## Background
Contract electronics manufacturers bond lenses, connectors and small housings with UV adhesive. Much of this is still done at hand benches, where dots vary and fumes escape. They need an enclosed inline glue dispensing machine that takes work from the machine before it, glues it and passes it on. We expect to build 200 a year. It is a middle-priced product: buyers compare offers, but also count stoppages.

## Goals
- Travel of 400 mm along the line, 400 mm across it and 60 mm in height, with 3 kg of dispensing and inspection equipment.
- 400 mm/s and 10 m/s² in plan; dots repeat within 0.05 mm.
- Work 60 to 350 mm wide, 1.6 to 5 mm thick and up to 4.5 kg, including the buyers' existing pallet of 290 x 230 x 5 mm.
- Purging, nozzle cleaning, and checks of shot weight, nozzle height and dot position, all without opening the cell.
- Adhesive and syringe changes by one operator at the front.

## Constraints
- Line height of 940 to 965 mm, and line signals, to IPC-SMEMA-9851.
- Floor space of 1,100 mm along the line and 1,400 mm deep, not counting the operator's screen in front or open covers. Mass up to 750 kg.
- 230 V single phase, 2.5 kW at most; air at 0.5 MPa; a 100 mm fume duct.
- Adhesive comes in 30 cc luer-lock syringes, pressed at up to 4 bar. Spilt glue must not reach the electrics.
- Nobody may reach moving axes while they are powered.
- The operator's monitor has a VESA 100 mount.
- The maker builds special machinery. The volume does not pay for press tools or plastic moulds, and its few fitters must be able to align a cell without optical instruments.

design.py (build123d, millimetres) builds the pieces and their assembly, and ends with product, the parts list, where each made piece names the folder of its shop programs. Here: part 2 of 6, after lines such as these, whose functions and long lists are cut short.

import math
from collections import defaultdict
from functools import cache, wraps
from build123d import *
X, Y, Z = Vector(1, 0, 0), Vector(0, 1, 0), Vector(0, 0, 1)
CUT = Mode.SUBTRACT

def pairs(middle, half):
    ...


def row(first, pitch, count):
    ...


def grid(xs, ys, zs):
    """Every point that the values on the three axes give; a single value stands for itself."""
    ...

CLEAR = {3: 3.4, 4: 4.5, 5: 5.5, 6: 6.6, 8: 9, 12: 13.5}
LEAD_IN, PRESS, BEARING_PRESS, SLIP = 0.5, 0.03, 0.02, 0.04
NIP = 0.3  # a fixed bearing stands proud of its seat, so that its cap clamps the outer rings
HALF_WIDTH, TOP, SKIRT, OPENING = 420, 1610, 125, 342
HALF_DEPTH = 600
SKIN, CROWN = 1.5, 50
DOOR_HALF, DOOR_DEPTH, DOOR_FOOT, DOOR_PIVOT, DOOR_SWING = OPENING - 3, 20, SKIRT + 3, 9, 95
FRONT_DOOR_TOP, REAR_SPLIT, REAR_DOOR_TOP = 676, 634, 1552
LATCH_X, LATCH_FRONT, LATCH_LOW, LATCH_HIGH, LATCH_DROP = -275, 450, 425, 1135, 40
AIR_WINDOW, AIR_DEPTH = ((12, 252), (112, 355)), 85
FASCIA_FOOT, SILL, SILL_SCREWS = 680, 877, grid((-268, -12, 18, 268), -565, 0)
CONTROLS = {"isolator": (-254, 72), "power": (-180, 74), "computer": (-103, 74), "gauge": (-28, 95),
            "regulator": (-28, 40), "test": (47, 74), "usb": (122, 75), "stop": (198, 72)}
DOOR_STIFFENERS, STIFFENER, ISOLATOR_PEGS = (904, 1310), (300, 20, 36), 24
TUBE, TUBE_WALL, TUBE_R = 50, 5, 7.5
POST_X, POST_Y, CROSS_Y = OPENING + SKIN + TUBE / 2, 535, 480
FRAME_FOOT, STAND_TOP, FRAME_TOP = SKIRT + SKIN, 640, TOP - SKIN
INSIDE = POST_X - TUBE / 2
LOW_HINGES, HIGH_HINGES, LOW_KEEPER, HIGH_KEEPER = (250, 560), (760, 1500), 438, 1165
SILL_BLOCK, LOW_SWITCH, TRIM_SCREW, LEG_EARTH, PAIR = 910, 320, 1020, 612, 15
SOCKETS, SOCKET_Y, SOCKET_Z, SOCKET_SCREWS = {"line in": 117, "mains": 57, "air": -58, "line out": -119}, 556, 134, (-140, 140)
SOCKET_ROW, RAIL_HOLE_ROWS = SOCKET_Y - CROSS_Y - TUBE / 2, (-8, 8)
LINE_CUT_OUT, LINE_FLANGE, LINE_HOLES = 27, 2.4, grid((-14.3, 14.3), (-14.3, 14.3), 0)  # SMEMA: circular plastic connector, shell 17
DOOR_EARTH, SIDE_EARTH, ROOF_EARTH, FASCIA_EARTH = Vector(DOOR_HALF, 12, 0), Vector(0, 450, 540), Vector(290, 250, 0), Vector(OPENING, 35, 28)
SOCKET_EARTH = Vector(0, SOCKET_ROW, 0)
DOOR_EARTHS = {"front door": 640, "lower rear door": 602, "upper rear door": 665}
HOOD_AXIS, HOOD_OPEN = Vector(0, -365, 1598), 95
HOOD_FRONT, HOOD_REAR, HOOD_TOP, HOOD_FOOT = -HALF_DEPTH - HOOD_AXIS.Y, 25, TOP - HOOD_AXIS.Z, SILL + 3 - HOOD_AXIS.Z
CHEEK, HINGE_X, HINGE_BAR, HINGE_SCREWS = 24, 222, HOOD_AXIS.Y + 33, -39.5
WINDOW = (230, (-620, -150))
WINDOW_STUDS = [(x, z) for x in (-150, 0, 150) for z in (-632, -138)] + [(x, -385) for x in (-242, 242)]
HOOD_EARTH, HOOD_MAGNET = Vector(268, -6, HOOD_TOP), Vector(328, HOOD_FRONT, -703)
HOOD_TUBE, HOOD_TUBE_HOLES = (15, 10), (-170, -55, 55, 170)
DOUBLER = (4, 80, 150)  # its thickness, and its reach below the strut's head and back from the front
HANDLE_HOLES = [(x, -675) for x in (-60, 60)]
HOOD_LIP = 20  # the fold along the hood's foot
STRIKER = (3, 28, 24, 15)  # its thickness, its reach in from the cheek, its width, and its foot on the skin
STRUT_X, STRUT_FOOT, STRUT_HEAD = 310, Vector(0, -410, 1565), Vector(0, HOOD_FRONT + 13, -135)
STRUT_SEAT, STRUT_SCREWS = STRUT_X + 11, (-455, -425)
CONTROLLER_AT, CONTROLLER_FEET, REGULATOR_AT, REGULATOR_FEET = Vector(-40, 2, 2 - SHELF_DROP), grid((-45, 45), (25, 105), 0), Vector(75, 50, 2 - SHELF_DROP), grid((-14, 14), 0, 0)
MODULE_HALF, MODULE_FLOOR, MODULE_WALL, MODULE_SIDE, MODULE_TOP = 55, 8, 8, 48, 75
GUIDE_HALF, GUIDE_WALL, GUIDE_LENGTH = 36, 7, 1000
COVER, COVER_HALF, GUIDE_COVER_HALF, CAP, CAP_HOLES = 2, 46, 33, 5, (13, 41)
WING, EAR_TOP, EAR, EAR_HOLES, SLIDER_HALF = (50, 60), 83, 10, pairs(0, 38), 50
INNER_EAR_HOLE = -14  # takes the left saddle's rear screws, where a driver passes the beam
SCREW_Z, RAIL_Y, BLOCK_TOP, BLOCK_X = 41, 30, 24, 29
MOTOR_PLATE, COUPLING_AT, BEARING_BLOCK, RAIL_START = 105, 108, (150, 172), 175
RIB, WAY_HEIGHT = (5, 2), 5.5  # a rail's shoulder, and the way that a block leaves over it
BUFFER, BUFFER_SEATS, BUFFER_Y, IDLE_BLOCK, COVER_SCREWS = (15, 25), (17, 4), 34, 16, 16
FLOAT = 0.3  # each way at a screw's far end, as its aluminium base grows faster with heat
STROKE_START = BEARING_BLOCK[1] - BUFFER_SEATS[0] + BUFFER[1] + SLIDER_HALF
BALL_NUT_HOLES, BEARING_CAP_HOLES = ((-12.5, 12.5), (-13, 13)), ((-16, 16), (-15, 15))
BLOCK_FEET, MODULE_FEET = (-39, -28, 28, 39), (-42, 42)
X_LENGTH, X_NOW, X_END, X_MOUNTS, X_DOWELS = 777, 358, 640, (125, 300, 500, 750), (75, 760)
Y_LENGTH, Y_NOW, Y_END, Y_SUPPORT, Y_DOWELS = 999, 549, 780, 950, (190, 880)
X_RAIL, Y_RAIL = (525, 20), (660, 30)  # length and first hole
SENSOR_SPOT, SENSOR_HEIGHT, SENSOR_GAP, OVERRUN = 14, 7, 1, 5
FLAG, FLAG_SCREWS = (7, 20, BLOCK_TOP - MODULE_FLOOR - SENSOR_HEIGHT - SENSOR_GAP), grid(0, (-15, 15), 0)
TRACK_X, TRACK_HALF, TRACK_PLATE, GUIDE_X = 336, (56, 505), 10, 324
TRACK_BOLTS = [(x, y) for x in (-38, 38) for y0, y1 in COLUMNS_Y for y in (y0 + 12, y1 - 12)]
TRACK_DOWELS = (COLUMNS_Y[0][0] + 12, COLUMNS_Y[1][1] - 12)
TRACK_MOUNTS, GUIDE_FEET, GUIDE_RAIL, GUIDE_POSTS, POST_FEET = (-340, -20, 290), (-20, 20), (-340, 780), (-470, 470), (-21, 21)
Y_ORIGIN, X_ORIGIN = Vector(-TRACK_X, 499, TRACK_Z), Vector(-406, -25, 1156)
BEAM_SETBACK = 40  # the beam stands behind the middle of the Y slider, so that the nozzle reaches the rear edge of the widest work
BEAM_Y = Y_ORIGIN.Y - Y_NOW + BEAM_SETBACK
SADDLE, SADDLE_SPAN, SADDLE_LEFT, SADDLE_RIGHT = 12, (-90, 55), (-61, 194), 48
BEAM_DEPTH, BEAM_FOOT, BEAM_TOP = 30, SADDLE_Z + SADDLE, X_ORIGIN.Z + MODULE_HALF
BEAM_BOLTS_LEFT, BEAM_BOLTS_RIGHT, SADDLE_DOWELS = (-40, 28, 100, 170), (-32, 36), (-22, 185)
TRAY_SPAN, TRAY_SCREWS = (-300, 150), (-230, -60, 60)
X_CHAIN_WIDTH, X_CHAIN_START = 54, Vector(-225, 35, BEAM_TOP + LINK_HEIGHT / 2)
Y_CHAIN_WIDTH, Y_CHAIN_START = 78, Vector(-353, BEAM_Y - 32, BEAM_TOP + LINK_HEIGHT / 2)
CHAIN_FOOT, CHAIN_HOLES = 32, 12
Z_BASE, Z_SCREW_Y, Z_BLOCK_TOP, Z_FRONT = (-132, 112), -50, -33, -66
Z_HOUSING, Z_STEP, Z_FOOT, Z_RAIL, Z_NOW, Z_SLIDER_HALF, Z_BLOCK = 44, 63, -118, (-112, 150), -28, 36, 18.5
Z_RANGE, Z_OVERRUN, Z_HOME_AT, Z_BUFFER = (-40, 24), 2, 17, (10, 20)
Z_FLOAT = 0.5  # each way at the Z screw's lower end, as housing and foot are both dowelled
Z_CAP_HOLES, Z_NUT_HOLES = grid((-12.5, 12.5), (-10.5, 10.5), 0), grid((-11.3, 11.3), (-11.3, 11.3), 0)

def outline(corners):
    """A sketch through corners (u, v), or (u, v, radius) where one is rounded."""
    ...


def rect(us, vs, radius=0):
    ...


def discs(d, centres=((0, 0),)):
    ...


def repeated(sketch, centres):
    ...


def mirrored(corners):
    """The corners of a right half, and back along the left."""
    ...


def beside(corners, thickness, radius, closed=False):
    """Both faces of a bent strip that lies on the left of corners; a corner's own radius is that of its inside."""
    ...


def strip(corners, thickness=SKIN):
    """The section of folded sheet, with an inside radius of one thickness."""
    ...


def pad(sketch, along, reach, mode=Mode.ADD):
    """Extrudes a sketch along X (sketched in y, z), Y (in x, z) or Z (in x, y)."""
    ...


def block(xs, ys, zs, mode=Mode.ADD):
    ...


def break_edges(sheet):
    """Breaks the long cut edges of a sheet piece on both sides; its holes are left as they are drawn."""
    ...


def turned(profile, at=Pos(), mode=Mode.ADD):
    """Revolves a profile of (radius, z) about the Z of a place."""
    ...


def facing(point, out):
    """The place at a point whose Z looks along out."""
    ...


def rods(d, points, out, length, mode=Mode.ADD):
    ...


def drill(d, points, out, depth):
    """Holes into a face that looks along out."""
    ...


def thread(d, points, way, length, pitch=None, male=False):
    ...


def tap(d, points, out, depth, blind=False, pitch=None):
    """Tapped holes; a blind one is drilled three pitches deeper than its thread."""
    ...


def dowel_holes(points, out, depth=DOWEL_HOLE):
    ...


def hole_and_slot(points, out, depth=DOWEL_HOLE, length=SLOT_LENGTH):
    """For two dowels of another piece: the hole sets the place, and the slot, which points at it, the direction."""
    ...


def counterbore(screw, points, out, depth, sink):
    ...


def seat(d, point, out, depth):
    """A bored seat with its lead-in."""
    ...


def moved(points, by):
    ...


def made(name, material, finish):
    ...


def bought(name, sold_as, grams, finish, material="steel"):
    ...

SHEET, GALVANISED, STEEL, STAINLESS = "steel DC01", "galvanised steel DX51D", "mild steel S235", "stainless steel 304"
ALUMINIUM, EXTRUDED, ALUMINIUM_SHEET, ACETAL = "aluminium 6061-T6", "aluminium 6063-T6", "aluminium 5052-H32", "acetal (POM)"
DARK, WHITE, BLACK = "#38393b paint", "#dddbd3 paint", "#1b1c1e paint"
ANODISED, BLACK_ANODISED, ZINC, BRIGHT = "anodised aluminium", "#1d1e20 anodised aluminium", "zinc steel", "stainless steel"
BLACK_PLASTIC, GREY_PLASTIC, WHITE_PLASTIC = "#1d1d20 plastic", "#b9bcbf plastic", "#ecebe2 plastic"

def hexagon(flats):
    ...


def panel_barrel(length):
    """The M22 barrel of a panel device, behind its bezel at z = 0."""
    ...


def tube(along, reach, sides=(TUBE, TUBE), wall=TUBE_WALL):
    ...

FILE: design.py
@bought("Valve controller", "piezo valve controller, 24 V 120 W", 1500, "#c9d0dc paint", "aluminium")
def make_valve_controller():
    with BuildPart() as p:
        pad(rect(61, (0, 94), 4), Y, (0, 135))
        pad(rect((-38, 30), (66, 88)), Y, (0, 1.5), CUT)
        rods(13, [(-22, 0, 46), (-22, 0, 14), (-38, 0, 30), (-22, 0, 30), (-6, 0, 30), (16, 0, 30), (40, 0, 30)], -Y, 2)
        rods(6, grid((-54, 54), 0, (7, 87)), -Y, 1.5)  # the front plate's screws
        drill(2.5, grid((-54, 54), -1.5, (7, 87)), -Y, 1.5)
        rods(14, grid((-35, -10, 12, 35), 135, 60), Y, 10)  # sockets: actuator, sensor and heater, trigger, supply
        tap(4, CONTROLLER_FEET, -Z, 8)
    return p.part


@bought("Glue regulator", "precision air regulator 0.005 to 0.4 MPa with gauge", 260, WHITE_PLASTIC, "aluminium")
def make_glue_regulator():
    with BuildPart() as p:
        pad(rect(22, 22, 4), Z, (0, 62))
        turned([(0, 62), (17, 62), (17, 80), (14, 82), (14, 104), (0, 104)])
        rods(40, [(0, -22, 40)], -Y, 16)
        rods(12, grid((-10, 10), 22, 25), Y, 14)
        tap(4, REGULATOR_FEET, -Z, 8)
    return p.part


# ---------------------------------------------------------------- Doors and fascia

LATCH_SCREWS = (-20, -82)
DOOR_MAGNET = Vector(-326, 0, HOOD_AXIS.Z + HOOD_MAGNET.Z)
LOW_MAGNET = DOOR_MAGNET + Z * (LOW_SWITCH - SILL_BLOCK)  # on both lower doors


def door(foot, top, latch, earth, magnet, window=None):
    """A pan, about the middle of its lower front edge."""
    height, w, d = top - foot, DOOR_HALF, DOOR_DEPTH
    with BuildPart() as p:
        pad(strip([(-w, d), (-w, 0), (w, 0), (w, d)]), Z, (2 * SKIN, height - 2 * SKIN))
        pad(strip([(d, height), (0, height), (0, 0), (d, 0)]), X, w - 2 * SKIN)
        if window:
            pad(window, Y, (0, SKIN), CUT)
        break_edges(p)
        drill(20.5, [(LATCH_X, 0, latch - foot)], -Y, SKIN)
        drill(CLEAR[3], grid(LATCH_X, 0, [latch - foot + z for z in LATCH_SCREWS]), -Y, SKIN)
        drill(4, [DOOR_EARTH + Z * (earth - foot)], X, SKIN)
        drill(4, [magnet - Z * foot], -Y, SKIN)
    return p.part


@made("Front door", SHEET, DARK)
def make_front_door():
    return door(DOOR_FOOT, FRONT_DOOR_TOP, LATCH_FRONT, DOOR_EARTHS["front door"], LOW_MAGNET)


@made("Upper rear door", SHEET, DARK)
def make_upper_rear_door():
    return door(REAR_SPLIT + 2, REAR_DOOR_TOP, LATCH_HIGH, DOOR_EARTHS["upper rear door"], DOOR_MAGNET)


@made("Door stiffener", SHEET, DARK)
def make_door_stiffener():
    """A hat section, about its middle on the door's outer face."""
    length, crown, brim = STIFFENER
    with BuildPart() as p:
        pad(strip([(SKIN, brim), (SKIN, crown - SKIN), (DOOR_DEPTH - SKIN, crown - SKIN), (DOOR_DEPTH - SKIN, SKIN - crown), (SKIN, SKIN - crown), (SKIN, -brim)]), X, length)
        drill(5, grid(row(-187.5, 125, 4), SKIN, pairs(0, brim - 6)), -Y, SKIN)  # for plug welds
    return p.part


@made("Lower rear door", SHEET, DARK)
def make_lower_rear_door():
    return door(DOOR_FOOT, REAR_SPLIT - 2, LATCH_LOW, DOOR_EARTHS["lower rear door"], LOW_MAGNET, rect(*AIR_WINDOW, 25))


AIR_SET_AT, AIR_SET_SCREWS = Vector(155, AIR_DEPTH, 282), grid((-30, 30), 0, 0)
AIR_WAYS = grid((18, 244), AIR_DEPTH, 135)


@made("Air recess", SHEET, DARK)
def make_air_recess():
    """In the door's coordinates."""
    (x0, x1), (z0, z1) = ((low - 8, high + 8) for low, high in AIR_WINDOW)
    back = AIR_DEPTH + SKIN
    with BuildPart() as p:
        pad(strip([(x1, SKIN), (x1, back), (x0, back), (x0, SKIN)]), Z, (z0 + 2 * SKIN, z1 - 2 * SKIN))
        pad(strip([(SKIN, z0), (back, z0), (back, z1), (SKIN, z1)]), X, (x0 + 2 * SKIN, x1 - 2 * SKIN))
        drill(CLEAR[5], moved(AIR_SET_SCREWS, AIR_SET_AT), -Y, SKIN)
        drill(12, AIR_WAYS, -Y, SKIN)
    return p.part


@bought("Air set", "filter regulator and mist separator G1/4 with gauge and slide valve, 1 MPa", 720, "#9b9a8c paint", "aluminium")
def make_air_set():
    with BuildPart() as p:
        block(45, (-12, 0), 14)
        rods(20, [(-62, -37, 0)], X, 124)
        for x in (-31, 31):
            pad(rect(pairs(x, 25), (-62, -12), 6), Z, 26)
            turned([(0, -134), (5, -134), (5, -124), (20, -120, 8), (20, -26), (0, -26)], Pos(x, -37))
        turned([(0, 26), (17, 26), (15, 62), (0, 62)], Pos(31, -37))
        rods(30, [(-31, -62, 0)], -Y, 8)
        turned([(0, 0), (8, 0), (8, 10), (12, 10), (12, 30), (8, 30), (8, 48), (0, 48)], facing((-62, -37, 0), -X))
        tap(5, AIR_SET_SCREWS, Y, 10)
    return p.part


DOOR_HINGE = "concealed cabinet hinge, weld-on, 95 degrees"


@bought("Door hinge arm", DOOR_HINGE, 110, ZINC)
def make_door_hinge_arm():  # about its pin
    wall, screws = OPENING - DOOR_HALF + DOOR_PIVOT, HALF_DEPTH - DOOR_PIVOT - POST_Y
    with BuildPart() as p:
        pad(outline([(0, 2), (-16, 2), (-16, 22), (wall, 22), (wall, screws + 12), (wall - 3, screws + 12), (wall - 3, 26), (-20, 26), (-20, -2), (0, -2)]), Z, 10)
        block((wall - 3, wall), pairs(screws, 12), PAIR + 9)
        rods(10, [Z * -10], Z, 20)
        rods(5, [Z * -22], Z, 44)
        drill(CLEAR[5], grid(wall, screws, pairs(0, PAIR)), X, 3)
    return p.part


@bought("Door hinge leaf", DOOR_HINGE, 50, DARK)
def make_door_hinge_leaf():
    face = SKIN - DOOR_PIVOT
    with BuildPart() as p:
        block((-34, 4), (face, face + 2), 22)
        for z in (-22, 10.1):
            rods(10, [Z * z], Z, 11.9)
            block(3, (face, 0), (z, z + 11.9))
        drill(5.1, [Z * 22], Z, 44)
    return p.part


LATCH = "flush swing-handle cabinet latch 28 x 115 with lock"


@bought("Latch body", LATCH, 120, "chrome", "zinc")
def make_latch_body():
    """About its spindle, the door's face at y = 0."""
    with BuildPart() as p:
        pad(rect(14, pairs(-LATCH_DROP, 57.5), 14), Y, (-7, 0))
        rods(20, [(0, 0, 0)], Y, 19)
        rods(16, [(0, -7, -78)], -Y, 3)
        block(0.8, (-10, -8.5), (-83, -73), CUT)
        drill(10.1, [Y * -7], -Y, 26)
        tap(3, grid(0, 0, LATCH_SCREWS), Y, 5.5)
    return p.part


@bought("Latch handle", LATCH, 50, "chrome", "zinc")
def make_latch_handle():
    with BuildPart() as p:
        pad(rect(9, (-66, 10), 8), Y, (-11, -7.1))
        rods(10, [Y * -7.1], Y, 29.3)
        pad(rect(3.5, 3.5), Y, (22.2, 25))
        tap(4, [Y * 25], Y, 12)
    return p.part


@bought("Latch cam", "latch cam 45 mm", 20, ZINC)
def make_latch_cam():
    with BuildPart() as p:
        pad(rect((-45, 9), 9, 5), Y, (22.2, 25.2))
        pad(rect(3.55, 3.55), Y, (22.2, 25.2), CUT)
    return p.part


@made("Keeper", SHEET, WHITE)
def make_keeper():  # the door shuts against it and the cam turns behind it
    reach = POST_Y - HALF_DEPTH + DOOR_DEPTH
    with BuildPart() as p:
        pad(strip([(0, 14), (0, reach), (38, reach)], 2), Z, 45)
        pad(repeated(rect(CLEAR[5] / 2 + 3, CLEAR[5] / 2, CLEAR[5] / 2), [(0, -PAIR), (0, PAIR)]), X, (0, 2), CUT)  # sets the door flush
    return p.part


def on_fascia(name):
    return Vector(CONTROLS[name][0], 0, CONTROLS[name][1])


USB_SCREWS = grid(0, 0, (-14, 14))


@made("Fascia", SHEET, DARK)
def make_fascia():
    """About the middle of its lower front edge."""
    height = SILL - FASCIA_FOOT
    with BuildPart() as p:
        pad(strip([(46, height), (19, height), (0, height - 11), (0, 0), (20, 0)]), X, OPENING - 2 * SKIN)
        pad(strip([(-OPENING, 80), (-OPENING, 0), (OPENING, 0), (OPENING, 80)]), Z, (6, height - 18))
        break_edges(p)
        drill(22.3, [on_fascia(name) for name in CONTROLS if name not in ("gauge", "usb")], -Y, SKIN)
        drill(5.2, moved(grid(pairs(0, ISOLATOR_PEGS), 0, 0), on_fascia("isolator")), -Y, SKIN)
        pad(repeated(rect(15.5, 15.5), [CONTROLS["gauge"]]), Y, (0, SKIN), CUT)
        pad(repeated(rect(4, 8, 1), [CONTROLS["usb"]]), Y, (0, SKIN), CUT)
        drill(CLEAR[3], moved(USB_SCREWS, on_fascia("usb")), -Y, SKIN)
        drill(4, [FASCIA_EARTH], X, SKIN)
        drill(CLEAR[3], moved(SILL_SCREWS, Vector(0, HALF_DEPTH, height)), Z, SKIN)
        for s in (-1, 1):
            drill(CLEAR[5], grid(s * OPENING, HALF_DEPTH - POST_Y, pairs(HIGH_HINGES[0] - FASCIA_FOOT, PAIR)), X * s, SKIN)
    return p.part


ISOLATOR = "rotary isolator 2-pole 25 A 250 V, padlockable"


@bought("Isolator", ISOLATOR, 130, "#f2b01e plastic", "PA6")
def make_isolator():
    with BuildPart() as p:
        pad(rect(31, 31, 3), Z, (0, 6))
        panel_barrel(60)
        rods(5, grid(pairs(0, ISOLATOR_PEGS), 0, 0), -Z, 4)  # keep it from turning in the fascia (EN 60204-1)
    return p.part


@bought("Isolator knob", ISOLATOR, 25, "#c22f2f plastic", "PA6")
def make_isolator_knob():
    with BuildPart() as p:
        turned([(0, 6), (29, 6), (29, 16), (26, 19), (0, 19)])
        pad(rect(5.5, (-32, 24), 4), Z, (12, 36))
    return p.part


def push_button():
    with BuildPart() as p:
        turned([(0, 0), (13, 0), (13, 1.5), (11, 3), (9.5, 3), (9.5, 2), (8, 2), (8, 3.5), (0, 3.5)])
        panel_barrel(38)
    return p.part


@bought("Power button", "push button 22 mm, green ring light, 24 V 3 A", 35, "#2fd27a plastic")
def make_power_button():
    return push_button()


@bought("Test button", "metal push button 22 mm, 24 V 3 A", 35, BRIGHT)
def make_test_button():
    return push_button()


@bought("Pressure knob", "panel air regulator M22, 0.7 MPa", 90, "#a9a9a4 plastic", "aluminium")
def make_pressure_knob():
    with BuildPart() as p:
        turned([(0, 0), (14, 0), (14, 16, 3), (0, 16)])
        panel_barrel(50)
    return p.part


@bought("Pressure gauge", "digital pressure switch 30 x 30, 24 V, with panel clip", 45, "#c9c6b8 plastic", "PBT")
def make_pressure_gauge():
    with BuildPart() as p:
        pad(rect(17.5, 17.5, 2), Z, (0, 6))
        block(11, (-6, 12), (5, 6), CUT)
        block(15.5, 15.5, (-28, 0))
    return p.part


@bought("USB socket", "panel USB A socket", 12, BLACK_PLASTIC, "PVC")
def make_usb_socket():
    with BuildPart() as p:
        pad(rect(6, 19, 4), Y, (SKIN, 28))
        block(2.6, (SKIN, 11), 6.2, CUT)
        tap(3, moved(USB_SCREWS, Y * SKIN), -Y, 8)
    return p.part


STOP_BUTTON = "emergency stop button 22 mm, two NC contacts 6 A, with guard"


@bought("Stop guard", STOP_BUTTON, 70, "#d9961e plastic", "PA6")
def make_stop_guard():
    with BuildPart() as p:
        turned([(0, 0), (31, 0), (31, 32), (27, 32), (26, 4), (0, 4)])
        block(13, (-32, -20), (8, 32), CUT)
        block(32, 9, (22, 32), CUT)
        panel_barrel(55)
    return p.part


@bought("Stop mushroom", STOP_BUTTON, 20, "#d8323c plastic", "PA6")
def make_stop_mushroom():
    with BuildPart() as p:
        turned([(0, 4), (11, 4), (11, 18), (18, 20), (18, 30, 4), (0, 31)])
    return p.part


BUMPER_AT = Vector(-14, -35, 12)


@made("Sill block", ALUMINIUM, ANODISED)
def make_sill_block():
    """The front right one, about its screws; the left one and those at the doors are turned over."""
    with BuildPart() as p:
        block((-32, 0), (-35, 15), 32)
        counterbore(5, grid(-32, 0, pairs(0, PAIR)), -X, 32, 14)
        tap(4, grid(BUMPER_AT.X, -35, pairs(0, BUMPER_AT.Z)), -Y, 8, blind=True)
    return p.part


@bought("Hood bumper", "urethane bumper 24 x 6 with M4 stud", 6, "#cdbf55 plastic", "TPU")
def make_hood_bumper():
    with BuildPart() as p:
        turned([(0, -6), (2, -6), (2, 0), (12, 0), (12, 6), (5, 6), (5, 4), (0, 4)])
        thread(4, [(0, 0, 0)], -Z, 6, male=True)
    return p.part


@bought("Hood switch", "coded magnetic safety switch, two channels, on within 8 mm, 24 V", 18, BLACK_PLASTIC, "PBT")
def make_hood_switch():
    """One watches the hood, and one each of the three doors."""
    with BuildPart() as p:
        pad(rect(9, (-17, 8), 2), Z, (0, 8))
        counterbore(4, [Z * 8], Z, 8, 4)
    return p.part


@bought("Hood magnet", "coded magnet for the safety switch", 16, BLACK_PLASTIC, "PBT")
def make_hood_magnet():  # stands 2.5 before its switch when the hood or the door is shut
    with BuildPart() as p:
        pad(rect(8.5, 11, 2), Z, (0, 18))
        drill(CLEAR[4], [Z * 18], Z, 18)
        drill(12, [Z * 18], Z, 15)
    return p.part


def socket_at(name, z=0):
    return Vector(SOCKETS[name], SOCKET_ROW, z)


LINE_SCREWS = [socket_at(name) + hole for name in ("line in", "line out") for hole in LINE_HOLES]
SOCKET_BOLTS = grid(SOCKET_SCREWS, 0, FRAME_FOOT + TUBE / 2 + RAIL_HOLE_ROWS[1] - SOCKET_Z)


@made("Socket plate", SHEET, DARK)
def make_socket_plate():
    """About the rear face of the lower cross rail, its underside at z = 0."""
    with BuildPart() as p:
        pad(strip([(0, 40), (0, 0), (72, 0)], 2), X, 160)
        for name, d in (("line in", LINE_CUT_OUT), ("mains", 22.3), ("air", 14.5), ("line out", LINE_CUT_OUT)):
            drill(d, [socket_at(name)], -Z, 2)
        tap(3, LINE_SCREWS, -Z, 2)
        drill(4, [SOCKET_EARTH], -Z, 2)
        drill(CLEAR[5], SOCKET_BOLTS, -Y, 2)
    return p.part


def plug(d, length):
    """A socket's neck with its plug, before the panel at z = 0."""
    turned([(0, 0), (d / 2 - 2, 0), (d / 2 - 2, 10), (d / 2, 10), (d / 2, 0.5 * length), (d / 4, length), (0, length)])


@bought("Line plug", "SMEMA 14-pin circular socket, shell 17 with square flange, and plug", 60, BLACK_PLASTIC, "PA6")
def make_line_plug():
    with BuildPart() as p:
        plug(30, 75)
        pad(rect(18.2, 18.2, 3), Z, (0, LINE_FLANGE))
        rods(LINE_CUT_OUT - 1, [(0, 0, 0)], -Z, 22)
        drill(3.8, LINE_HOLES, -Z, LINE_FLANGE)
    return p.part


@bought("Mains plug", "3-pin circular mains socket with plug, 250 V 20 A", 110, "chrome", "zinc")
def make_mains_plug():
    with BuildPart() as p:
        plug(27, 70)
        rods(31, [(0, 0, 0)], Z, 4)
        panel_barrel(22)
    return p.part


@bought("Air inlet", "bulkhead push-in fitting 6 mm, M14 x 1", 35, "chrome", "brass")
def make_air_inlet():
    with BuildPart() as p:
        plug(16, 30)
        pad(hexagon(17), Z, (0, 5))
        rods(14, [(0, 0, 0)], -Z, 14)
        rods(12, [Z * -14], -Z, 8)
        thread(14, [(0, 0, 0)], -Z, 14, 1, male=True)
    return p.part


@bought("Air inlet nut", "bulkhead nut M14 x 1", 4, "chrome", "brass")
def make_air_inlet_nut():
    with BuildPart() as p:
        pad(hexagon(17), Z, (0, 4))
        tap(14, [Z * 4], Z, 4, pitch=1)
    return p.part


# ---------------------------------------------------------------- Hood

@made("Hood", SHEET, DARK)
def make_hood():
    with BuildPart() as p:
        pad(strip([(HOOD_REAR, HOOD_TOP - 11), (HOOD_REAR, HOOD_TOP), (HOOD_FRONT, HOOD_TOP, CROWN - SKIN), (HOOD_FRONT, HOOD_FOOT), (HOOD_FRONT + HOOD_LIP, HOOD_FOOT)]), X, DOOR_HALF - SKIN)
        for sketch in (rect(*WINDOW, 25), discs(4, WINDOW_STUDS + [(HOOD_MAGNET.X, HOOD_MAGNET.Z)]), discs(CLEAR[4], HANDLE_HOLES)):
            pad(sketch, Y, (HOOD_FRONT, HOOD_FRONT + SKIN), CUT)
        drill(4, [HOOD_EARTH], Z, SKIN)
        break_edges(p)
    return p.part


HOOD_TUBE_AT = Vector(0, HOOD_REAR - SKIN - HOOD_TUBE[0] / 2, HOOD_TOP - SKIN - HOOD_TUBE[1] / 2)


@made("Hood stiffener", STEEL, DARK)
def make_hood_stiffener():
    """Lies in the hood's rear fold, and carries the cheeks' load to the hinges."""
    with BuildPart() as p:
        tube(X, DOOR_HALF - SKIN, HOOD_TUBE, SKIN)
        drill(5, grid(HOOD_TUBE_HOLES, 0, -HOOD_TUBE[1] / 2), -Z, SKIN)
    return p.part


STRIKER_AT = Vector(DOOR_HALF - SKIN, HOOD_FRONT + CHEEK, SILL_BLOCK + BUMPER_AT.Z - HOOD_AXIS.Z)


@made("Hood cheek", SHEET, DARK)
def make_hood_cheek():  # below the striker it is cut back to the hood's lip, and stays before the safety switch
    lip, inner, under, relief = HOOD_FRONT + HOOD_LIP, HOOD_FRONT + CHEEK, HOOD_TOP - CHEEK, STRIKER_AT.Z - STRIKER[2] / 2
    with BuildPart() as p:
        pad(outline([(HOOD_REAR, under, 4), (HOOD_REAR, HOOD_TOP, 3), (HOOD_FRONT, HOOD_TOP, CROWN), (HOOD_FRONT, HOOD_FOOT, 3),
                     (lip, HOOD_FOOT, 2), (lip, relief, SKIN), (inner, relief, SKIN), (inner, under, CROWN - CHEEK)]), X, SKIN / 2)
        break_edges(p)
    return p.part


@made("Hood striker", STEEL, DARK)
def make_hood_striker():  # welded to cheek and skin, it lands flat on a bumper; the left one is turned over
    thick, reach, wide, foot = STRIKER
    with BuildPart() as p:
        pad(strip([(0, 0), (-reach, 0), (-reach, SKIN + thick - CHEEK), (-reach - foot, SKIN + thick - CHEEK)], thick), Z, wide / 2)
    return p.part


@made("Window", "acrylic", "smoked clear")
def make_window():
    with BuildPart() as p:
        pad(rect(WINDOW[0] + 24, (WINDOW[1][0] - 24, WINDOW[1][1] + 24), 12), Y, (0, 4))
        pad(discs(CLEAR[5], WINDOW_STUDS), Y, (0, 4), CUT)
    return p.part


@bought("Hood handle", "bow handle 120 mm, M4", 70, BLACK, "aluminium")
def make_hood_handle():
    with BuildPart() as p:
        near, far = beside([(-65, 0), (-65, -38), (65, -38), (65, 0)], 10, 6)
        pad(outline(near + far[::-1]), Z, 6)
        tap(4, [(x, 0, 0) for x, _ in HANDLE_HOLES], Y, 10)
    return p.part


HOOD_HINGE = "concealed gooseneck hinge 62 mm"


@bought("Hood hinge arm", HOOD_HINGE, 150, "#c9c6bf paint")
def make_hood_hinge_arm():
    bar = HINGE_BAR - HOOD_AXIS.Y
    with BuildPart() as p:
        pad(strip([(bar, -67), (bar, -30, 1), (-2, -30, 1), (-2, 0)], 3), X, 31)
        rods(10, [X * -31], X, 62)
        block(19.1, 6, 6, CUT)
        rods(4, [X * -36], X, 72)
        drill(CLEAR[5], grid((-15, 15), bar, HINGE_SCREWS), Y, 3)
    return p.part


@bought("Hood hinge leaf", HOOD_HINGE, 60, DARK)
def make_hood_hinge_leaf():
    under = HOOD_TOP - SKIN
    with BuildPart() as p:
        pad(rect(30, (-36, HOOD_TUBE_AT.Y - HOOD_TUBE[0] / 2), 5), Z, (under - 3, under))
        rods(10, [X * -19], X, 38)
        block(19, 2, (0, under))
        drill(4.1, [X * 19], X, 38)
        drill(5, grid((-15, 15), -22, under), Z, 3)  # plug welds
    return p.part


@made("Strut doubler", STEEL, DARK)
def make_strut_doubler():  # welded to cheek and skin, it carries a strut's moment round the hood's corner
    thick, below, back = DOUBLER
    front, top, inner, under = HOOD_FRONT + SKIN, HOOD_TOP - SKIN, HOOD_FRONT + CHEEK, HOOD_TOP - CHEEK
    foot, rear = STRUT_HEAD.Z - below, HOOD_FRONT + back
    with BuildPart() as p:
        pad(outline([(rear, under, 2), (rear, top, 2), (front, top, CROWN - SKIN), (front, foot, 2), (inner, foot, 2), (inner, under, CROWN - CHEEK)]), X, thick / 2)
        drill(CLEAR[6], [STRUT_HEAD + X * thick / 2], X, thick)
    return p.part


@made("Strut boss", STEEL, DARK)
def make_strut_boss():
    length = DOOR_HALF - SKIN - DOUBLER[0] - STRUT_SEAT
    with BuildPart() as p:
        turned([(0, 0), (8, 0), (8, length - 1), (7, length), (0, length)])
        tap(6, [Z * length], Z, length)
    return p.part


@made("Strut block", ALUMINIUM, WHITE)
def make_strut_block():
    """The right one, about the strut's pin; the left one is turned over, so it has both rows of holes."""
    thick, rise = INSIDE - STRUT_SEAT, FRAME_TOP - TUBE / 2 - 12 - STRUT_FOOT.Z
    with BuildPart() as p:
        block((0, thick), (-58, 12), 16)
        counterbore(5, grid(0, [y - STRUT_FOOT.Y for y in STRUT_SCREWS], pairs(0, rise)), -X, thick, 7.5)
        tap(6, [(0, 0, 0)], -X, 14, blind=True)
    return p.part


@bought("Strut pin", "shoulder screw ISO 7379 8 x 16, M6", 12, ZINC)
def make_strut_pin():
    with BuildPart() as p:
        turned([(0, -11), (3, -11), (3, 0), (4, 0), (4, 16), (6.5, 16), (6.5, 21.5), (0, 21.5)])
        pad(hexagon(4), Z, (18, 21.5), CUT)
        thread(6, [(0, 0, 0)], -Z, 11, male=True)
    return p.part


HOOD_PLACE = Pos(HOOD_AXIS) * Rot(-HOOD_OPEN, 0, 0)
STRUT_LINE = (HOOD_PLACE * Pos(STRUT_HEAD)).position - STRUT_FOOT
STRUT_STROKE = STRUT_LINE.length - (HOOD_AXIS + STRUT_HEAD - STRUT_FOOT).length
STRUT, STRUT_BODY = "gas spring 220 N, 275 long, 80 stroke, with end damping", 160  # open, two give 23 Nm against the hood's 17

def strut_eye(z):
    rods(15, [(-4.8, 0, z)], X, 15.6)
    drill(8.1, [(11, 0, z)], X, 16)


@bought("Strut cylinder", STRUT, 120, BLACK)
def make_strut_cylinder():
    with BuildPart() as p:
        turned([(0, 5), (4, 5), (4, 30), (9, 32), (9, STRUT_BODY), (4.05, STRUT_BODY), (4.05, STRUT_BODY - 10), (7.5, STRUT_BODY - 10), (7.5, 40), (0, 40)])
        strut_eye(0)
    return p.part


@bought("Strut rod", STRUT, 60, "chrome")
def make_strut_rod():
    """Run right out."""
    end = STRUT_LINE.length
    with BuildPart() as p:
        turned([(0, STRUT_BODY - 18), (7.45, STRUT_BODY - 18), (7.45, STRUT_BODY - 10), (4, STRUT_BODY - 10), (4, end - 5), (0, end - 5)])
        strut_eye(end)
    return p.part


# ---------------------------------------------------------------- Servos, screws and guides

SERVO_60, SERVO_80 = (60, 50, 24.75, 14, 30, 4), (80, 70, 31.8, 19, 35, 5)  # flange, pilot, holes, shaft, its length, screws
SERVO_FLANGE = 8


def servo_holes(frame, z=0):
    return grid(pairs(0, frame[2]), pairs(0, frame[2]), z)


def servo(frame, length):
    """The case, behind its face at z = 0, with the power and the encoder socket on its +y side."""
    flange, pilot, _, shaft, _, screw = frame
    half, corner = flange / 2, 0.31 * flange
    with BuildPart() as p:
        pad(rect(half, half, 3), Z, (-SERVO_FLANGE, 0))
        pad(outline(mirrored([(half - corner, -half), (half, corner - half), (half, half - corner), (half - corner, half)])), Z, (22 - length, -SERVO_FLANGE))
        turned([(0, -length), (half - 4, -length), (half - 2, 2 - length), (half - 2, 22 - length), (0, 22 - length)])
        rods(pilot - 0.04, [(0, 0, 0)], Z, 3)
        for z in (12 - length, 40 - length):
            block(8, (half - 4, half + 9), pairs(z, 8))
        drill(shaft + 0.1, [Z * 3], Z, 23)
        drill(CLEAR[screw], servo_holes(frame), Z, SERVO_FLANGE)
    return p.part


def motor_shaft(d, length, flat=0):
    with BuildPart() as p:
        turned([(0, -15), (d / 2, -15), (d / 2, length - LEAD_IN), (d / 2 - LEAD_IN, length), (0, length)])
        if flat:
            block((d / 2 - flat, d), d, (length - 11, length), CUT)
    return p.part


X_SERVO = "AC servo motor 400 W 220 V, 1.27 Nm, 3000 rpm, 23-bit absolute encoder"
Y_SERVO = "AC servo motor 750 W 220 V, 2.39 Nm, 3000 rpm, 23-bit absolute encoder"
Z_SERVO = "AC servo motor 200 W 220 V, 0.64 Nm, 3000 rpm, 23-bit absolute encoder, 24 V brake"


@bought("X motor", X_SERVO, 1250, BLACK)
def make_x_motor():
    return servo(SERVO_60, 91)


@bought("X motor shaft", X_SERVO, 54, BRIGHT)
def make_x_motor_shaft():
    return motor_shaft(*SERVO_60[3:5])


@bought("Y motor", Y_SERVO, 2300, BLACK)
def make_y_motor():
    return servo(SERVO_80, 95)


@bought("Y motor shaft", Y_SERVO, 110, BRIGHT)
def make_y_motor_shaft():
    return motor_shaft(*SERVO_80[3:5])


@bought("Z motor", Z_SERVO, 1280, "#c6c8ca paint")
def make_z_motor():
    return servo(SERVO_60, 120)


@bought("Z motor shaft", Z_SERVO, 54, BRIGHT)
def make_z_motor_shaft():
    return motor_shaft(*SERVO_60[3:5])


def coupling_screws(d, length=32):
    return grid(d / 2 - 5, 3.5, (6, length - 6))


def coupling(d, motor, screw, length=32):
    """Two slit hubs and the disc pack between them; the motor's end is at z = 0."""
    r, middle, seats = d / 2, length / 2, coupling_screws(d, length)
    with BuildPart() as p:
        turned([(screw / 2 + LEAD_IN, 0), (r, 0), (r, middle - 3), (r - 3, middle - 3), (r - 3, middle + 3), (r, middle + 3), (r, length),
                (screw / 2 + LEAD_IN, length), (screw / 2, length - LEAD_IN), (screw / 2, LEAD_IN)])
        seat(motor, (0, 0, 0), -Z, middle + 1.5)
        block((0, r), 0.5, (0, length), CUT)
        rods(6, seats, Y, r, CUT)
        drill(CLEAR[3], seats, Y, 3.5)
        tap(3, moved(seats, Y * -4), Y, r - 4)
    return p.part


@bought("X coupling", "clamping disc coupling 34 x 32, bores 14 and 10, 6 Nm", 70, ANODISED, "aluminium")
def make_x_coupling():
    return coupling(34, 14, 10)


@bought("Y coupling", "clamping disc coupling 40 x 32, bores 19 and 10, 9 Nm", 95, ANODISED, "aluminium")
def make_y_coupling():
    return coupling(40, 19, 10)


@bought("Z coupling", "clamping disc coupling 34 x 32, bores 14 and 8, 6 Nm", 70, ANODISED, "aluminium")
def make_z_coupling():
    return coupling(34, 14, 8)


def locknut(d, nose, flats, length):
    with BuildPart() as p:
        rods(nose, [(0, 0, 0)], Z, 4.5)
        pad(hexagon(flats), Z, (4.5, length))
        tap(d, [Z * length], Z, length, pitch=1)
    return p.part


@bought("Locknut M12", "self-locking bearing nut M12 x 1", 9, "blackened steel")
def make_locknut_m12():
    return locknut(12, 16.5, 18, 9)


@bought("Locknut M8", "self-locking bearing nut M8 x 1", 6, "blackened steel")
def make_locknut_m8():
    return locknut(8, 12, 13, 8)


def ball_screw(end):
    """Along a module, with its ends machined for a coupling, a locknut, the bearings and a DIN 471 circlip."""
    start, fixed, idle = COUPLING_AT + 18, BEARING_BLOCK[0], idle_block_at(end) + IDLE_BLOCK - 8 - FLOAT
    groove = idle + 8 + 2 * FLOAT
    with BuildPart() as p:
        turned([(0, start), (4.5, start), (5, start + LEAD_IN), (5, fixed - 9.5), (6, fixed - 9), (6, fixed + 16), (8, fixed + 16),
                (8, idle - 1), (7, idle), (4.99, idle), (4.99, groove), (4.8, groove), (4.8, groove + 1.1), (4.99, groove + 1.1), (4.99, groove + 3.5),
                (4.5, groove + 4), (0, groove + 4)])
        thread(12, [Z * (fixed - 9)], Z, 10, 1, male=True)
    return p.part


def idle_block_at(end):
    """Its buffers give by 7 before the ball nut's screws would meet it; the beam at full speed takes 4."""
    return end + SLIDER_HALF + BUFFER[1] - BUFFER_SEATS[1]


BALL_SCREW, Z_BALL_SCREW = "ball screw 16 x 20, C5, preloaded nut with wipers", "ball screw 12 x 5, C5, preloaded nut with wipers"


@bought("X screw", BALL_SCREW, 890, BRIGHT)
def make_x_screw():
    return ball_screw(X_END)


@bought("Y screw", BALL_SCREW, 1090, BRIGHT)
def make_y_screw():
    return ball_screw(Y_END)


def ball_nut(screw, body, length, flange, flats, thick, holes, bolt):
    with BuildPart() as p:
        rods(flange, [(0, 0, 0)], Z, thick)
        block(flange, flats / 2, (0, thick), Mode.INTERSECT)
        rods(body - 0.04, [(0, 0, 0)], -Z, length)
        drill(screw + 0.1, [Z * thick], Z, thick + length)
        drill(CLEAR[bolt], holes, -Z, thick)
    return p.part


@bought("Ball nut", BALL_SCREW, 210, BRIGHT)
def make_ball_nut():
    return ball_nut(16, 28, 40, 46, 40, 10, grid(*BALL_NUT_HOLES, 0), 4)


@bought("Z screw", Z_BALL_SCREW, 160, BRIGHT)
def make_z_screw():
    groove, low, top = Z_BASE[0] - Z_FLOAT, Z_FOOT - 8 + Z_FLOAT, Z_HOUSING + 37
    with BuildPart() as p:
        turned([(0, groove - 3), (2.5, groove - 3), (2.99, groove - 2.5), (2.99, groove - 0.8), (2.85, groove - 0.8), (2.85, groove), (2.99, groove), (2.99, low), (5, low),
                (6, low + 1), (6, Z_HOUSING), (4, Z_HOUSING), (4, top - LEAD_IN), (3.5, top), (0, top)])
        thread(8, [Z * (Z_HOUSING + 13)], Z, 10, 1, male=True)
    return p.part


@bought("Z nut", Z_BALL_SCREW, 110, BRIGHT)
def make_z_nut():
    return ball_nut(12, 24, 30, 40, 30, 8, Z_NUT_HOLES, 3)


# Profile guides: the rail's width, height, screw, pitch and counterbore; the block's width, length, top, holes, their screw and its thread's depth
GUIDE_12 = {"rail": (12, 8, 3, 25, 4.5), "block": (27, 35, 13, (7.5, 10), 3, 3.5)}
GUIDE_15 = {"rail": (15, 10, 3, 40, 4.5), "block": (32, 42, 16, (10, 12.5), 3, 4)}
GUIDE_20 = {"rail": (20, 17.5, 5, 60, 8.5), "block": (44, 77, 30, (18, 16), 5, 6)}
RAIL_BORES = {3: (3.5, 6), 5: (6, 9.5)}  # hole and counterbore of the MGN and HGR20 rails, by their screw
RAIL_PATTERN = 0.2  # the zone in which the drill jig holds each tapped hole under a rail, over the whole length
LINEAR_12, LINEAR_15, LINEAR_20 = (f"linear guide {size}, preloaded, with wipers" for size in ("MGN12C", "MGN15C", "HGH20CA"))


def rail_holes(guide, length, first=None):
    pitch = guide["rail"][3]
    return row(first or pitch / 2, pitch, length // pitch)


def rail_section(guide, play=0):
    half, high = guide["rail"][0] / 2 + play, guide["rail"][1]
    return outline(mirrored([(half, 0), (half, 0.55 * high), (half - 1, 0.68 * high), (half, 0.81 * high), (half, high + play)]))


def rail(guide, length, first=None):
    _, high, screw, _, sink = guide["rail"]
    with BuildPart() as p:
        pad(rail_section(guide), X, (0, length))
        for d, depth in zip(RAIL_BORES[screw], (high, sink)):
            drill(d, grid(rail_holes(guide, length, first), 0, high), Z, depth)
    return p.part


def block_holes(guide):
    along, across = guide["block"][3]
    return grid(pairs(0, along), pairs(0, across), 0)


def guide_block(guide):
    width, length, top, _, screw, deep = guide["block"]
    with BuildPart() as p:
        block(length / 2, width / 2, (4, top))
        pad(rail_section(guide, 0.03), X, length / 2, CUT)
        tap(screw, moved(block_holes(guide), Z * top), Z, deep)
    return p.part


@bought("X rail", LINEAR_15, 560, BRIGHT)
def make_x_rail():
    return rail(GUIDE_15, *X_RAIL)


@bought("Y rail", LINEAR_15, 700, BRIGHT)
def make_y_rail():
    return rail(GUIDE_15, *Y_RAIL)


@bought("Block 15", LINEAR_15, 59, BRIGHT)
def make_block_15():
    return guide_block(GUIDE_15)


@bought("Guide rail", LINEAR_20, 1720, BRIGHT)
def make_guide_rail():
    return rail(GUIDE_20, GUIDE_RAIL[1])


@bought("Block 20", LINEAR_20, 300, BRIGHT)
def make_block_20():
    return guide_block(GUIDE_20)


@bought("Z rail", LINEAR_12, 98, BRIGHT)
def make_z_rail():
    return rail(GUIDE_12, Z_RAIL[1])


@bought("Block 12", LINEAR_12, 34, BRIGHT)
def make_block_12():
    return guide_block(GUIDE_12)


def buffer(d, length):
    with BuildPart() as p:
        turned([(0, 0), (d / 2 - 0.03, 0), (d / 2 - 0.03, length, 1), (0, length)])
    return p.part


@bought("Buffer", "urethane buffer 15 x 25", 5, "#b5402f plastic", "TPU")
def make_buffer():
    return buffer(*BUFFER)


@bought("Z buffer", "urethane buffer 10 x 20", 2, "#b5402f plastic", "TPU")
def make_z_buffer():
    return buffer(*Z_BUFFER)


@bought("Limit sensor", "flat inductive proximity sensor 12 x 28 x 7, 3 mm on steel, 1.5 mm on aluminium, 24 V NPN", 15, BLACK_PLASTIC, "PBT")
def make_limit_sensor():
    """About its screw. Only the flags come within its range: the ball nuts pass 6 over it, and the Z nut 8."""
    with BuildPart() as p:
        block((-6, 22), 6, (0, 4))
        block(pairs(SENSOR_SPOT, 8), 6, (0, SENSOR_HEIGHT))
        drill(CLEAR[3], [Z * 4], Z, 4)
    return p.part


# ---------------------------------------------------------------- Linear modules

def module_section(half, wall):
    """The extruded channel, with a groove along each side."""
    return outline(mirrored([(half, 0, 1), (half, 22), (half - 2.5, 24), (half - 2.5, 30), (half, 32), (half, MODULE_SIDE, 1),
                             (half - wall, MODULE_SIDE, 1), (half - wall, MODULE_FLOOR, 1)]))


# The ribs on a floor, from and to. A flank of each is milled together with a rail's seat, and the rail is pushed against it
SHOULDER, GUIDE_SHOULDER = RAIL_Y - GUIDE_15["rail"][0] / 2, GUIDE_20["rail"][0] / 2
MODULE_RIBS, GUIDE_RIBS = [(s * SHOULDER, s * (SHOULDER - RIB[0])) for s in (-1, 1)], [(GUIDE_SHOULDER, GUIDE_SHOULDER + RIB[0])]


def channel(half, wall, ribs, reach):
    pad(module_section(half, wall), X, reach)
    for rib in ribs:
        block(reach, rib, (MODULE_FLOOR, MODULE_FLOOR + RIB[1]))


def cap_holes(half, wall, x=0):
    return grid(x, pairs(0, half - wall / 2), CAP_HOLES)


def sensor_places(end):
    """Limit, home and limit, along a module's floor; the flag trips a limit 5 before the buffers, and a servo stops from full speed in 3."""
    near, far = STROKE_START + OVERRUN - FLAG[0] - SENSOR_SPOT, end - OVERRUN + FLAG[0] - SENSOR_SPOT
    return grid((near, near + 40, far), 0, MODULE_FLOOR)


def module_feet(idle_blocks):
    """The screws that hold the blocks, from under a module's floor."""
    return grid(cover_blocks(*idle_blocks), BLOCK_FEET, 0)


X_MOTOR_FEET, Y_MOTOR_DOWELS = grid(MOTOR_PLATE - 6, BLOCK_FEET[::3], 0), grid(0, pairs(0, SHOULDER - RIB[0] / 2), 5)
SENSOR_WAY, X_MOTOR_WAYS = 122, grid((16, 44), -38, 0)


def rail_screws(rail_size):
    return grid([RAIL_START + x for x in rail_holes(GUIDE_15, *rail_size)], pairs(0, RAIL_Y), MODULE_FLOOR)


def module_base(start, length, rail_size, end, mounts, dowels, feet, ways):
    with BuildPart() as p:
        channel(MODULE_HALF, MODULE_WALL, MODULE_RIBS, (start, length))
        hole_and_slot(grid(dowels, 0, 0), -Z, MODULE_FLOOR)  # the hole at the motor's end
        tap(3, rail_screws(rail_size) + sensor_places(end), Z, MODULE_FLOOR)
        tap(5, grid(mounts, MODULE_FEET, 0), -Z, MODULE_FLOOR)
        counterbore(5, feet, -Z, MODULE_FLOOR, 3)
        tap(4, cap_holes(MODULE_HALF, MODULE_WALL, start), -X, 12, blind=True)
        tap(4, cap_holes(MODULE_HALF, MODULE_WALL, length), X, 12, blind=True)
        drill(14, [X * SENSOR_WAY] + ways, -Z, MODULE_FLOOR)
    return p.part


@made("X base", EXTRUDED, ANODISED)
def make_x_base():
    return module_base(0, X_LENGTH, X_RAIL, X_END, X_MOUNTS, X_DOWELS, module_feet([idle_block_at(X_END)]) + X_MOTOR_FEET, X_MOTOR_WAYS)


@made("Y base", EXTRUDED, ANODISED)
def make_y_base():
    with BuildPart() as p:
        add(module_base(MOTOR_PLATE, Y_LENGTH, Y_RAIL, Y_END, [Y_ORIGIN.Y - y for y in TRACK_MOUNTS], Y_DOWELS, module_feet([idle_block_at(Y_END), Y_SUPPORT]), []))
        dowel_holes(moved(Y_MOTOR_DOWELS, X * MOTOR_PLATE), -X)
    return p.part


GUIDE_POST_FEET = grid(GUIDE_POSTS, POST_FEET, 0)
GUIDE_RAIL_SCREWS = grid([GUIDE_RAIL[0] + x for x in rail_holes(GUIDE_20, GUIDE_RAIL[1])], 0, 0)


@made("Guide base", EXTRUDED, ANODISED)
def make_guide_base():
    """About its middle; x runs to the rear."""
    with BuildPart() as p:
        channel(GUIDE_HALF, GUIDE_WALL, GUIDE_RIBS, GUIDE_LENGTH / 2)
        tap(5, GUIDE_RAIL_SCREWS + grid(TRACK_MOUNTS, GUIDE_FEET, 0), -Z, MODULE_FLOOR)
        counterbore(5, GUIDE_POST_FEET, -Z, MODULE_FLOOR, 3)
        for s in (-1, 1):
            tap(4, cap_holes(GUIDE_HALF, GUIDE_WALL, s * GUIDE_LENGTH / 2), X * s, 12, blind=True)
    return p.part


def cover(half, reach, blocks):
    with BuildPart() as p:
        pad(strip([(half, MODULE_TOP - 9), (half - 9, MODULE_TOP), (9 - half, MODULE_TOP), (-half, MODULE_TOP - 9)], COVER), X, reach)
        drill(CLEAR[4], grid(blocks, pairs(0, COVER_SCREWS - 4 * (half < COVER_HALF)), MODULE_TOP), Z, COVER)
    return p.part


def cover_blocks(*idle_blocks):
    return [sum(BEARING_BLOCK) / 2] + [x + IDLE_BLOCK / 2 for x in idle_blocks]


@made("X cover", ALUMINIUM_SHEET, "#d8dadb anodised aluminium")
def make_x_cover():
    return cover(COVER_HALF, (0, X_LENGTH), cover_blocks(idle_block_at(X_END)))


@made("Y cover", ALUMINIUM_SHEET, "#d8dadb anodised aluminium")
def make_y_cover():
    return cover(COVER_HALF, (MOTOR_PLATE, Y_LENGTH), cover_blocks(idle_block_at(Y_END), Y_SUPPORT))


@made("Guide cover", ALUMINIUM_SHEET, "#d8dadb anodised aluminium")
def make_guide_cover():
    return cover(GUIDE_COVER_HALF, GUIDE_LENGTH / 2, GUIDE_POSTS)


def end_cap(half, wall, cover_half):
    with BuildPart() as p:
        pad(outline(mirrored([(half, 0), (half, MODULE_TOP - 9 - (half - cover_half), 6), (cover_half - 9, MODULE_TOP, 6)])), X, (0, CAP))
        drill(CLEAR[4], cap_holes(half, wall, CAP), X, CAP)
    return p.part


@made("End cap", ALUMINIUM, ANODISED)
def make_end_cap():
    return end_cap(MODULE_HALF, MODULE_WALL, COVER_HALF)


@made("Guide cap", ALUMINIUM, ANODISED)
def make_guide_cap():
    return end_cap(GUIDE_HALF, GUIDE_WALL, GUIDE_COVER_HALF)


def under_cover(half=45, cover_half=COVER_HALF, way=SHOULDER + SLIP / 2):
    """The outline of a block that carries the cover. Its feet straddle the ribs, which set it in line with the rails, and the sensors' lead passes between them."""
    top, shoulder = MODULE_TOP - COVER, cover_half - 12
    foot = [(way, MODULE_FLOOR + WAY_HEIGHT, 3), (way, MODULE_FLOOR + LEAD_IN), (way + LEAD_IN, MODULE_FLOOR), (half, MODULE_FLOOR)]
    return outline(mirrored(foot + [(half, top - (half - shoulder)), (shoulder, top)]))


@made("Bearing block", ALUMINIUM, ANODISED)
def make_bearing_block():
    thick = BEARING_BLOCK[1] - BEARING_BLOCK[0]
    with BuildPart() as p:
        pad(under_cover(), X, (NIP, thick))
        seat(28, (NIP, 0, SCREW_Z), -X, 16 - NIP)
        drill(22, [Z * SCREW_Z], -X, thick)
        tap(4, moved(grid(NIP, *BEARING_CAP_HOLES), Z * SCREW_Z), -X, 8, blind=True)
        drill(BUFFER[0], grid(thick, pairs(0, BUFFER_Y), SCREW_Z), X, BUFFER_SEATS[0])
        tap(5, grid(thick / 2, BLOCK_FEET, MODULE_FLOOR), -Z, 9, blind=True)
        tap(4, grid(thick / 2, pairs(0, COVER_SCREWS), MODULE_TOP - COVER), Z, 8, blind=True)
    return p.part


@made("Bearing cap", STEEL, "blackened steel")
def make_bearing_cap():
    with BuildPart() as p:
        pad(rect(23, 21, 4), X, (-4, 0))
        drill(23, [(0, 0, 0)], X, 4)
        drill(CLEAR[4], grid(0, *BEARING_CAP_HOLES), X, 4)
    return p.part


@made("Idle block", ALUMINIUM, ANODISED)
def make_idle_block():
    with BuildPart() as p:
        pad(under_cover(), X, (0, IDLE_BLOCK))
        seat(26 - BEARING_PRESS, (IDLE_BLOCK, 0, SCREW_Z), X, 9)
        drill(20, [Z * SCREW_Z], -X, IDLE_BLOCK)
        drill(BUFFER[0], grid(0, pairs(0, BUFFER_Y), SCREW_Z), -X, BUFFER_SEATS[1])
        tap(5, grid(IDLE_BLOCK / 2, BLOCK_FEET, MODULE_FLOOR), -Z, 9, blind=True)
        tap(4, grid(IDLE_BLOCK / 2, pairs(0, COVER_SCREWS), MODULE_TOP - COVER), Z, 8, blind=True)
    return p.part


@made("Cover block", ALUMINIUM, ANODISED)
def make_cover_block():
    with BuildPart() as p:
        pad(under_cover(27, GUIDE_COVER_HALF, GUIDE_RIBS[0][1] + 0.5), X, 6)
        tap(5, grid(0, POST_FEET, MODULE_FLOOR), -Z, 9, blind=True)
        tap(4, grid(0, pairs(0, COVER_SCREWS - 4), MODULE_TOP - COVER), Z, 8, blind=True)
    return p.part


def across_axis(points, x=0):
    """Points of a flange's face, set across a module's screw."""
    return [Vector(x, point.X, SCREW_Z + point.Y) for point in points]


@made("X motor plate", ALUMINIUM, ANODISED)
def make_x_motor_plate():
    with BuildPart() as p:
        pad(under_cover(), X, (0, 10))
        seat(SERVO_60[1], Z * SCREW_Z, -X, 10)
        tap(4, across_axis(servo_holes(SERVO_60)), -X, 10)
        tap(5, grid(4, BLOCK_FEET[::3], MODULE_FLOOR), -Z, 9, blind=True)
    return p.part


@made("Y motor plate", ALUMINIUM, ANODISED)
def make_y_motor_plate():
    with BuildPart() as p:
        pad(rect(MODULE_HALF, (0, 2 * SCREW_Z), 2), X, (0, 15))
        seat(SERVO_80[1], Z * SCREW_Z, -X, 15)
        tap(5, across_axis(servo_holes(SERVO_80)), -X, 15)
        drill(CLEAR[4], cap_holes(MODULE_HALF, MODULE_WALL), -X, 15)
        hole_and_slot(Y_MOTOR_DOWELS, -X, 15)
        drill(7, Y_MOTOR_DOWELS[1:], -X, 3)  # room for the shank of the slot's cutter
    return p.part


def slider(length, half, foot, cover_half):
    """A saddle whose wings pass out under the cover, and whose ears rise past it."""
    inner, outer = cover_half + 2, cover_half + 2 + EAR
    pad(outline(mirrored([(half, foot), (half, WING[0]), (outer, WING[0]), (outer, EAR_TOP), (inner, EAR_TOP), (inner, WING[1])])), X, length / 2)
    tap(5, ear_holes(cover_half, EAR_TOP), Z, 12, blind=True)


def ear_holes(cover_half, z=0, along=EAR_HOLES):
    return grid(along, pairs(0, cover_half + 2 + EAR / 2), z)


def ear_dowels(z=0):
    return grid(-25, pairs(0, COVER_HALF + 2 + EAR / 2), z)


def screws_into(guide, blocks):
    return [middle + hole for middle in blocks for hole in block_holes(guide)]


MODULE_BLOCKS, GUIDE_BLOCKS = grid(pairs(0, BLOCK_X), pairs(0, RAIL_Y), 0), grid((-40, 40), 0, 0)
GUIDE_BLOCK_TOP = MODULE_FLOOR + GUIDE_20["block"][2]


@made("Slider", ALUMINIUM, ANODISED)
def make_slider():
    with BuildPart() as p:
        slider(2 * SLIDER_HALF, 46, BLOCK_TOP, COVER_HALF)
        tap(5, ear_holes(COVER_HALF, EAR_TOP, INNER_EAR_HOLE), Z, 12, blind=True)
        dowel_holes(ear_dowels(EAR_TOP), Z)
        counterbore(3, moved(screws_into(GUIDE_15, MODULE_BLOCKS) + FLAG_SCREWS, Z * WING[1]), Z, WING[1] - BLOCK_TOP, 4.5)
        seat(28, (SLIDER_HALF, 0, SCREW_Z), X, 42)
        drill(20, [(SLIDER_HALF, 0, SCREW_Z)], X, 2 * SLIDER_HALF)
        tap(4, across_axis(grid(*BALL_NUT_HOLES, 0), SLIDER_HALF), X, 8, blind=True)
    return p.part


@made("Sensor flag", STEEL, ZINC)
def make_sensor_flag():  # hangs under a slider, and passes 1 over the sensors
    with BuildPart() as p:
        pad(rect(*FLAG[:2], 1), Z, (-FLAG[2], 0))
        tap(3, FLAG_SCREWS, Z, FLAG[2])
    return p.part


@made("Guide slider", ALUMINIUM, ANODISED)
def make_guide_slider():
    with BuildPart() as p:
        slider(130, 27.5, GUIDE_BLOCK_TOP, GUIDE_COVER_HALF)
        counterbore(5, moved(screws_into(GUIDE_20, GUIDE_BLOCKS), Z * WING[1]), Z, WING[1] - GUIDE_BLOCK_TOP, 7.5)
    return p.part


# ---------------------------------------------------------------- Beam

TRACK_SCREWS_LEFT = grid(MODULE_FEET, TRACK_MOUNTS, 0)
TRACK_SCREWS_RIGHT = grid([GUIDE_X - TRACK_X + x for x in GUIDE_FEET], TRACK_MOUNTS, 0)


def track_plate(mounts):
    with BuildPart() as p:
        block(*TRACK_HALF, (0, TRACK_PLATE))
        counterbore(6, [(x, y, TRACK_PLATE) for x, y in TRACK_BOLTS], Z, TRACK_PLATE, 6.5)
        drill(CLEAR[5], mounts, -Z, TRACK_PLATE)
        drill(14, [Y * (Y_ORIGIN.Y - SENSOR_WAY)], -Z, TRACK_PLATE)
    return p.part


@made("Left track plate", ALUMINIUM, ANODISED)
def make_left_track_plate():
    """The master side: dowels set it on the base, and the Y module on it."""
    with BuildPart() as p:
        add(track_plate(TRACK_SCREWS_LEFT))
        hole_and_slot(grid(0, TRACK_DOWELS[::-1], 0), -Z, TRACK_PLATE)  # the hole at the rear, under the motor
        dowel_holes([Y * (Y_ORIGIN.Y - x) for x in Y_DOWELS], -Z, TRACK_PLATE)
    return p.part


@made("Right track plate", ALUMINIUM, ANODISED)
def make_right_track_plate():
    return track_plate(TRACK_SCREWS_RIGHT)


def turned_to_y(points):
    """Points of a module, as they lie when it runs from the rear to the front."""
    return [Vector(point.Y, -point.X) for point in points]


Y_SLIDER_AT = Y * -BEAM_SETBACK
SADDLE_SCREWS_LEFT = moved(turned_to_y(ear_holes(COVER_HALF, along=(INNER_EAR_HOLE, EAR_HOLES[1]))), Y_SLIDER_AT)
SADDLE_SCREWS_RIGHT = turned_to_y(ear_holes(GUIDE_COVER_HALF))


def saddle(reach, screws, bolts):
    with BuildPart() as p:
        pad(rect(reach, SADDLE_SPAN, 3), Z, (0, SADDLE))
        counterbore(5, moved(screws, Z * SADDLE), Z, SADDLE, 5.5)
        counterbore(6, grid(bolts, 0, 0), -Z, SADDLE, 6.5)
    return p.part


@made("Left saddle", ALUMINIUM, ANODISED)
def make_left_saddle():
    """Its dowels set the beam square to the Y module."""
    with BuildPart() as p:
        add(saddle(SADDLE_LEFT, SADDLE_SCREWS_LEFT, BEAM_BOLTS_LEFT))
        for dowels in (moved(turned_to_y(ear_dowels()), Y_SLIDER_AT), grid(SADDLE_DOWELS, 0, 0)):
            hole_and_slot(dowels, -Z, SADDLE)
    return p.part


@made("Right saddle", ALUMINIUM, ANODISED)
def make_right_saddle():
    """It has no dowels, so that the guide finds its place from the beam."""
    return saddle(SADDLE_RIGHT, SADDLE_SCREWS_RIGHT, BEAM_BOLTS_RIGHT)


BEAM_BOLTS = grid([x - TRACK_X for x in BEAM_BOLTS_LEFT] + [x + GUIDE_X for x in BEAM_BOLTS_RIGHT], 0, 0)
BEAM_SCREWS = grid([X_ORIGIN.X + x for x in X_MOUNTS], BEAM_DEPTH / 2, [X_ORIGIN.Z - BEAM_FOOT + z for z in MODULE_FEET])
BEAM_DOWELS, MODULE_DOWELS = grid([x - TRACK_X for x in SADDLE_DOWELS], 0, 0), grid([X_ORIGIN.X + x for x in X_DOWELS], -BEAM_DEPTH / 2, X_ORIGIN.Z - BEAM_FOOT)
Y_CHAIN_SCREWS = grid(pairs(Y_CHAIN_START.X, CHAIN_HOLES), Y_CHAIN_START.Y + CHAIN_FOOT - BEAM_Y, BEAM_TOP - BEAM_FOOT)
TRAY_BOLTS = grid(TRAY_SCREWS, BEAM_DEPTH / 2, BEAM_TOP - BEAM_FOOT - 18)


@made("Beam", ALUMINIUM, ANODISED)
def make_beam():
    """About the middle of its underside; the X module lies against its front."""
    height, rear = BEAM_TOP - BEAM_FOOT, BEAM_DEPTH / 2
    with BuildPart() as p:
        block((X_ORIGIN.X, X_ORIGIN.X + X_LENGTH), rear, (0, height))
        pad(repeated(rect(68, (30, height - 30), 12), [(x, 0) for x in row(-180, 150, 4)]), Y, (6 - rear, rear), CUT)  # pockets
        counterbore(5, BEAM_SCREWS, Y, BEAM_DEPTH, 12)
        drill(14, [Vector(X_ORIGIN.X + way.X, rear, X_ORIGIN.Z - BEAM_FOOT + way.Y) for way in X_MOTOR_WAYS + [X * SENSOR_WAY]], Y, BEAM_DEPTH)
        tap(6, BEAM_BOLTS, -Z, 14, blind=True)
        dowel_holes(BEAM_DOWELS, -Z)
        dowel_holes(MODULE_DOWELS, -Y, BEAM_DEPTH)
        tap(4, Y_CHAIN_SCREWS, Z, 8, blind=True)
        tap(4, TRAY_BOLTS, Y, 10, blind=True)
    return p.part


X_CHAIN_SCREWS = grid(X_CHAIN_START.X - CHAIN_FOOT, pairs(X_CHAIN_START.Y - BEAM_Y - BEAM_DEPTH / 2, CHAIN_HOLES), 0)
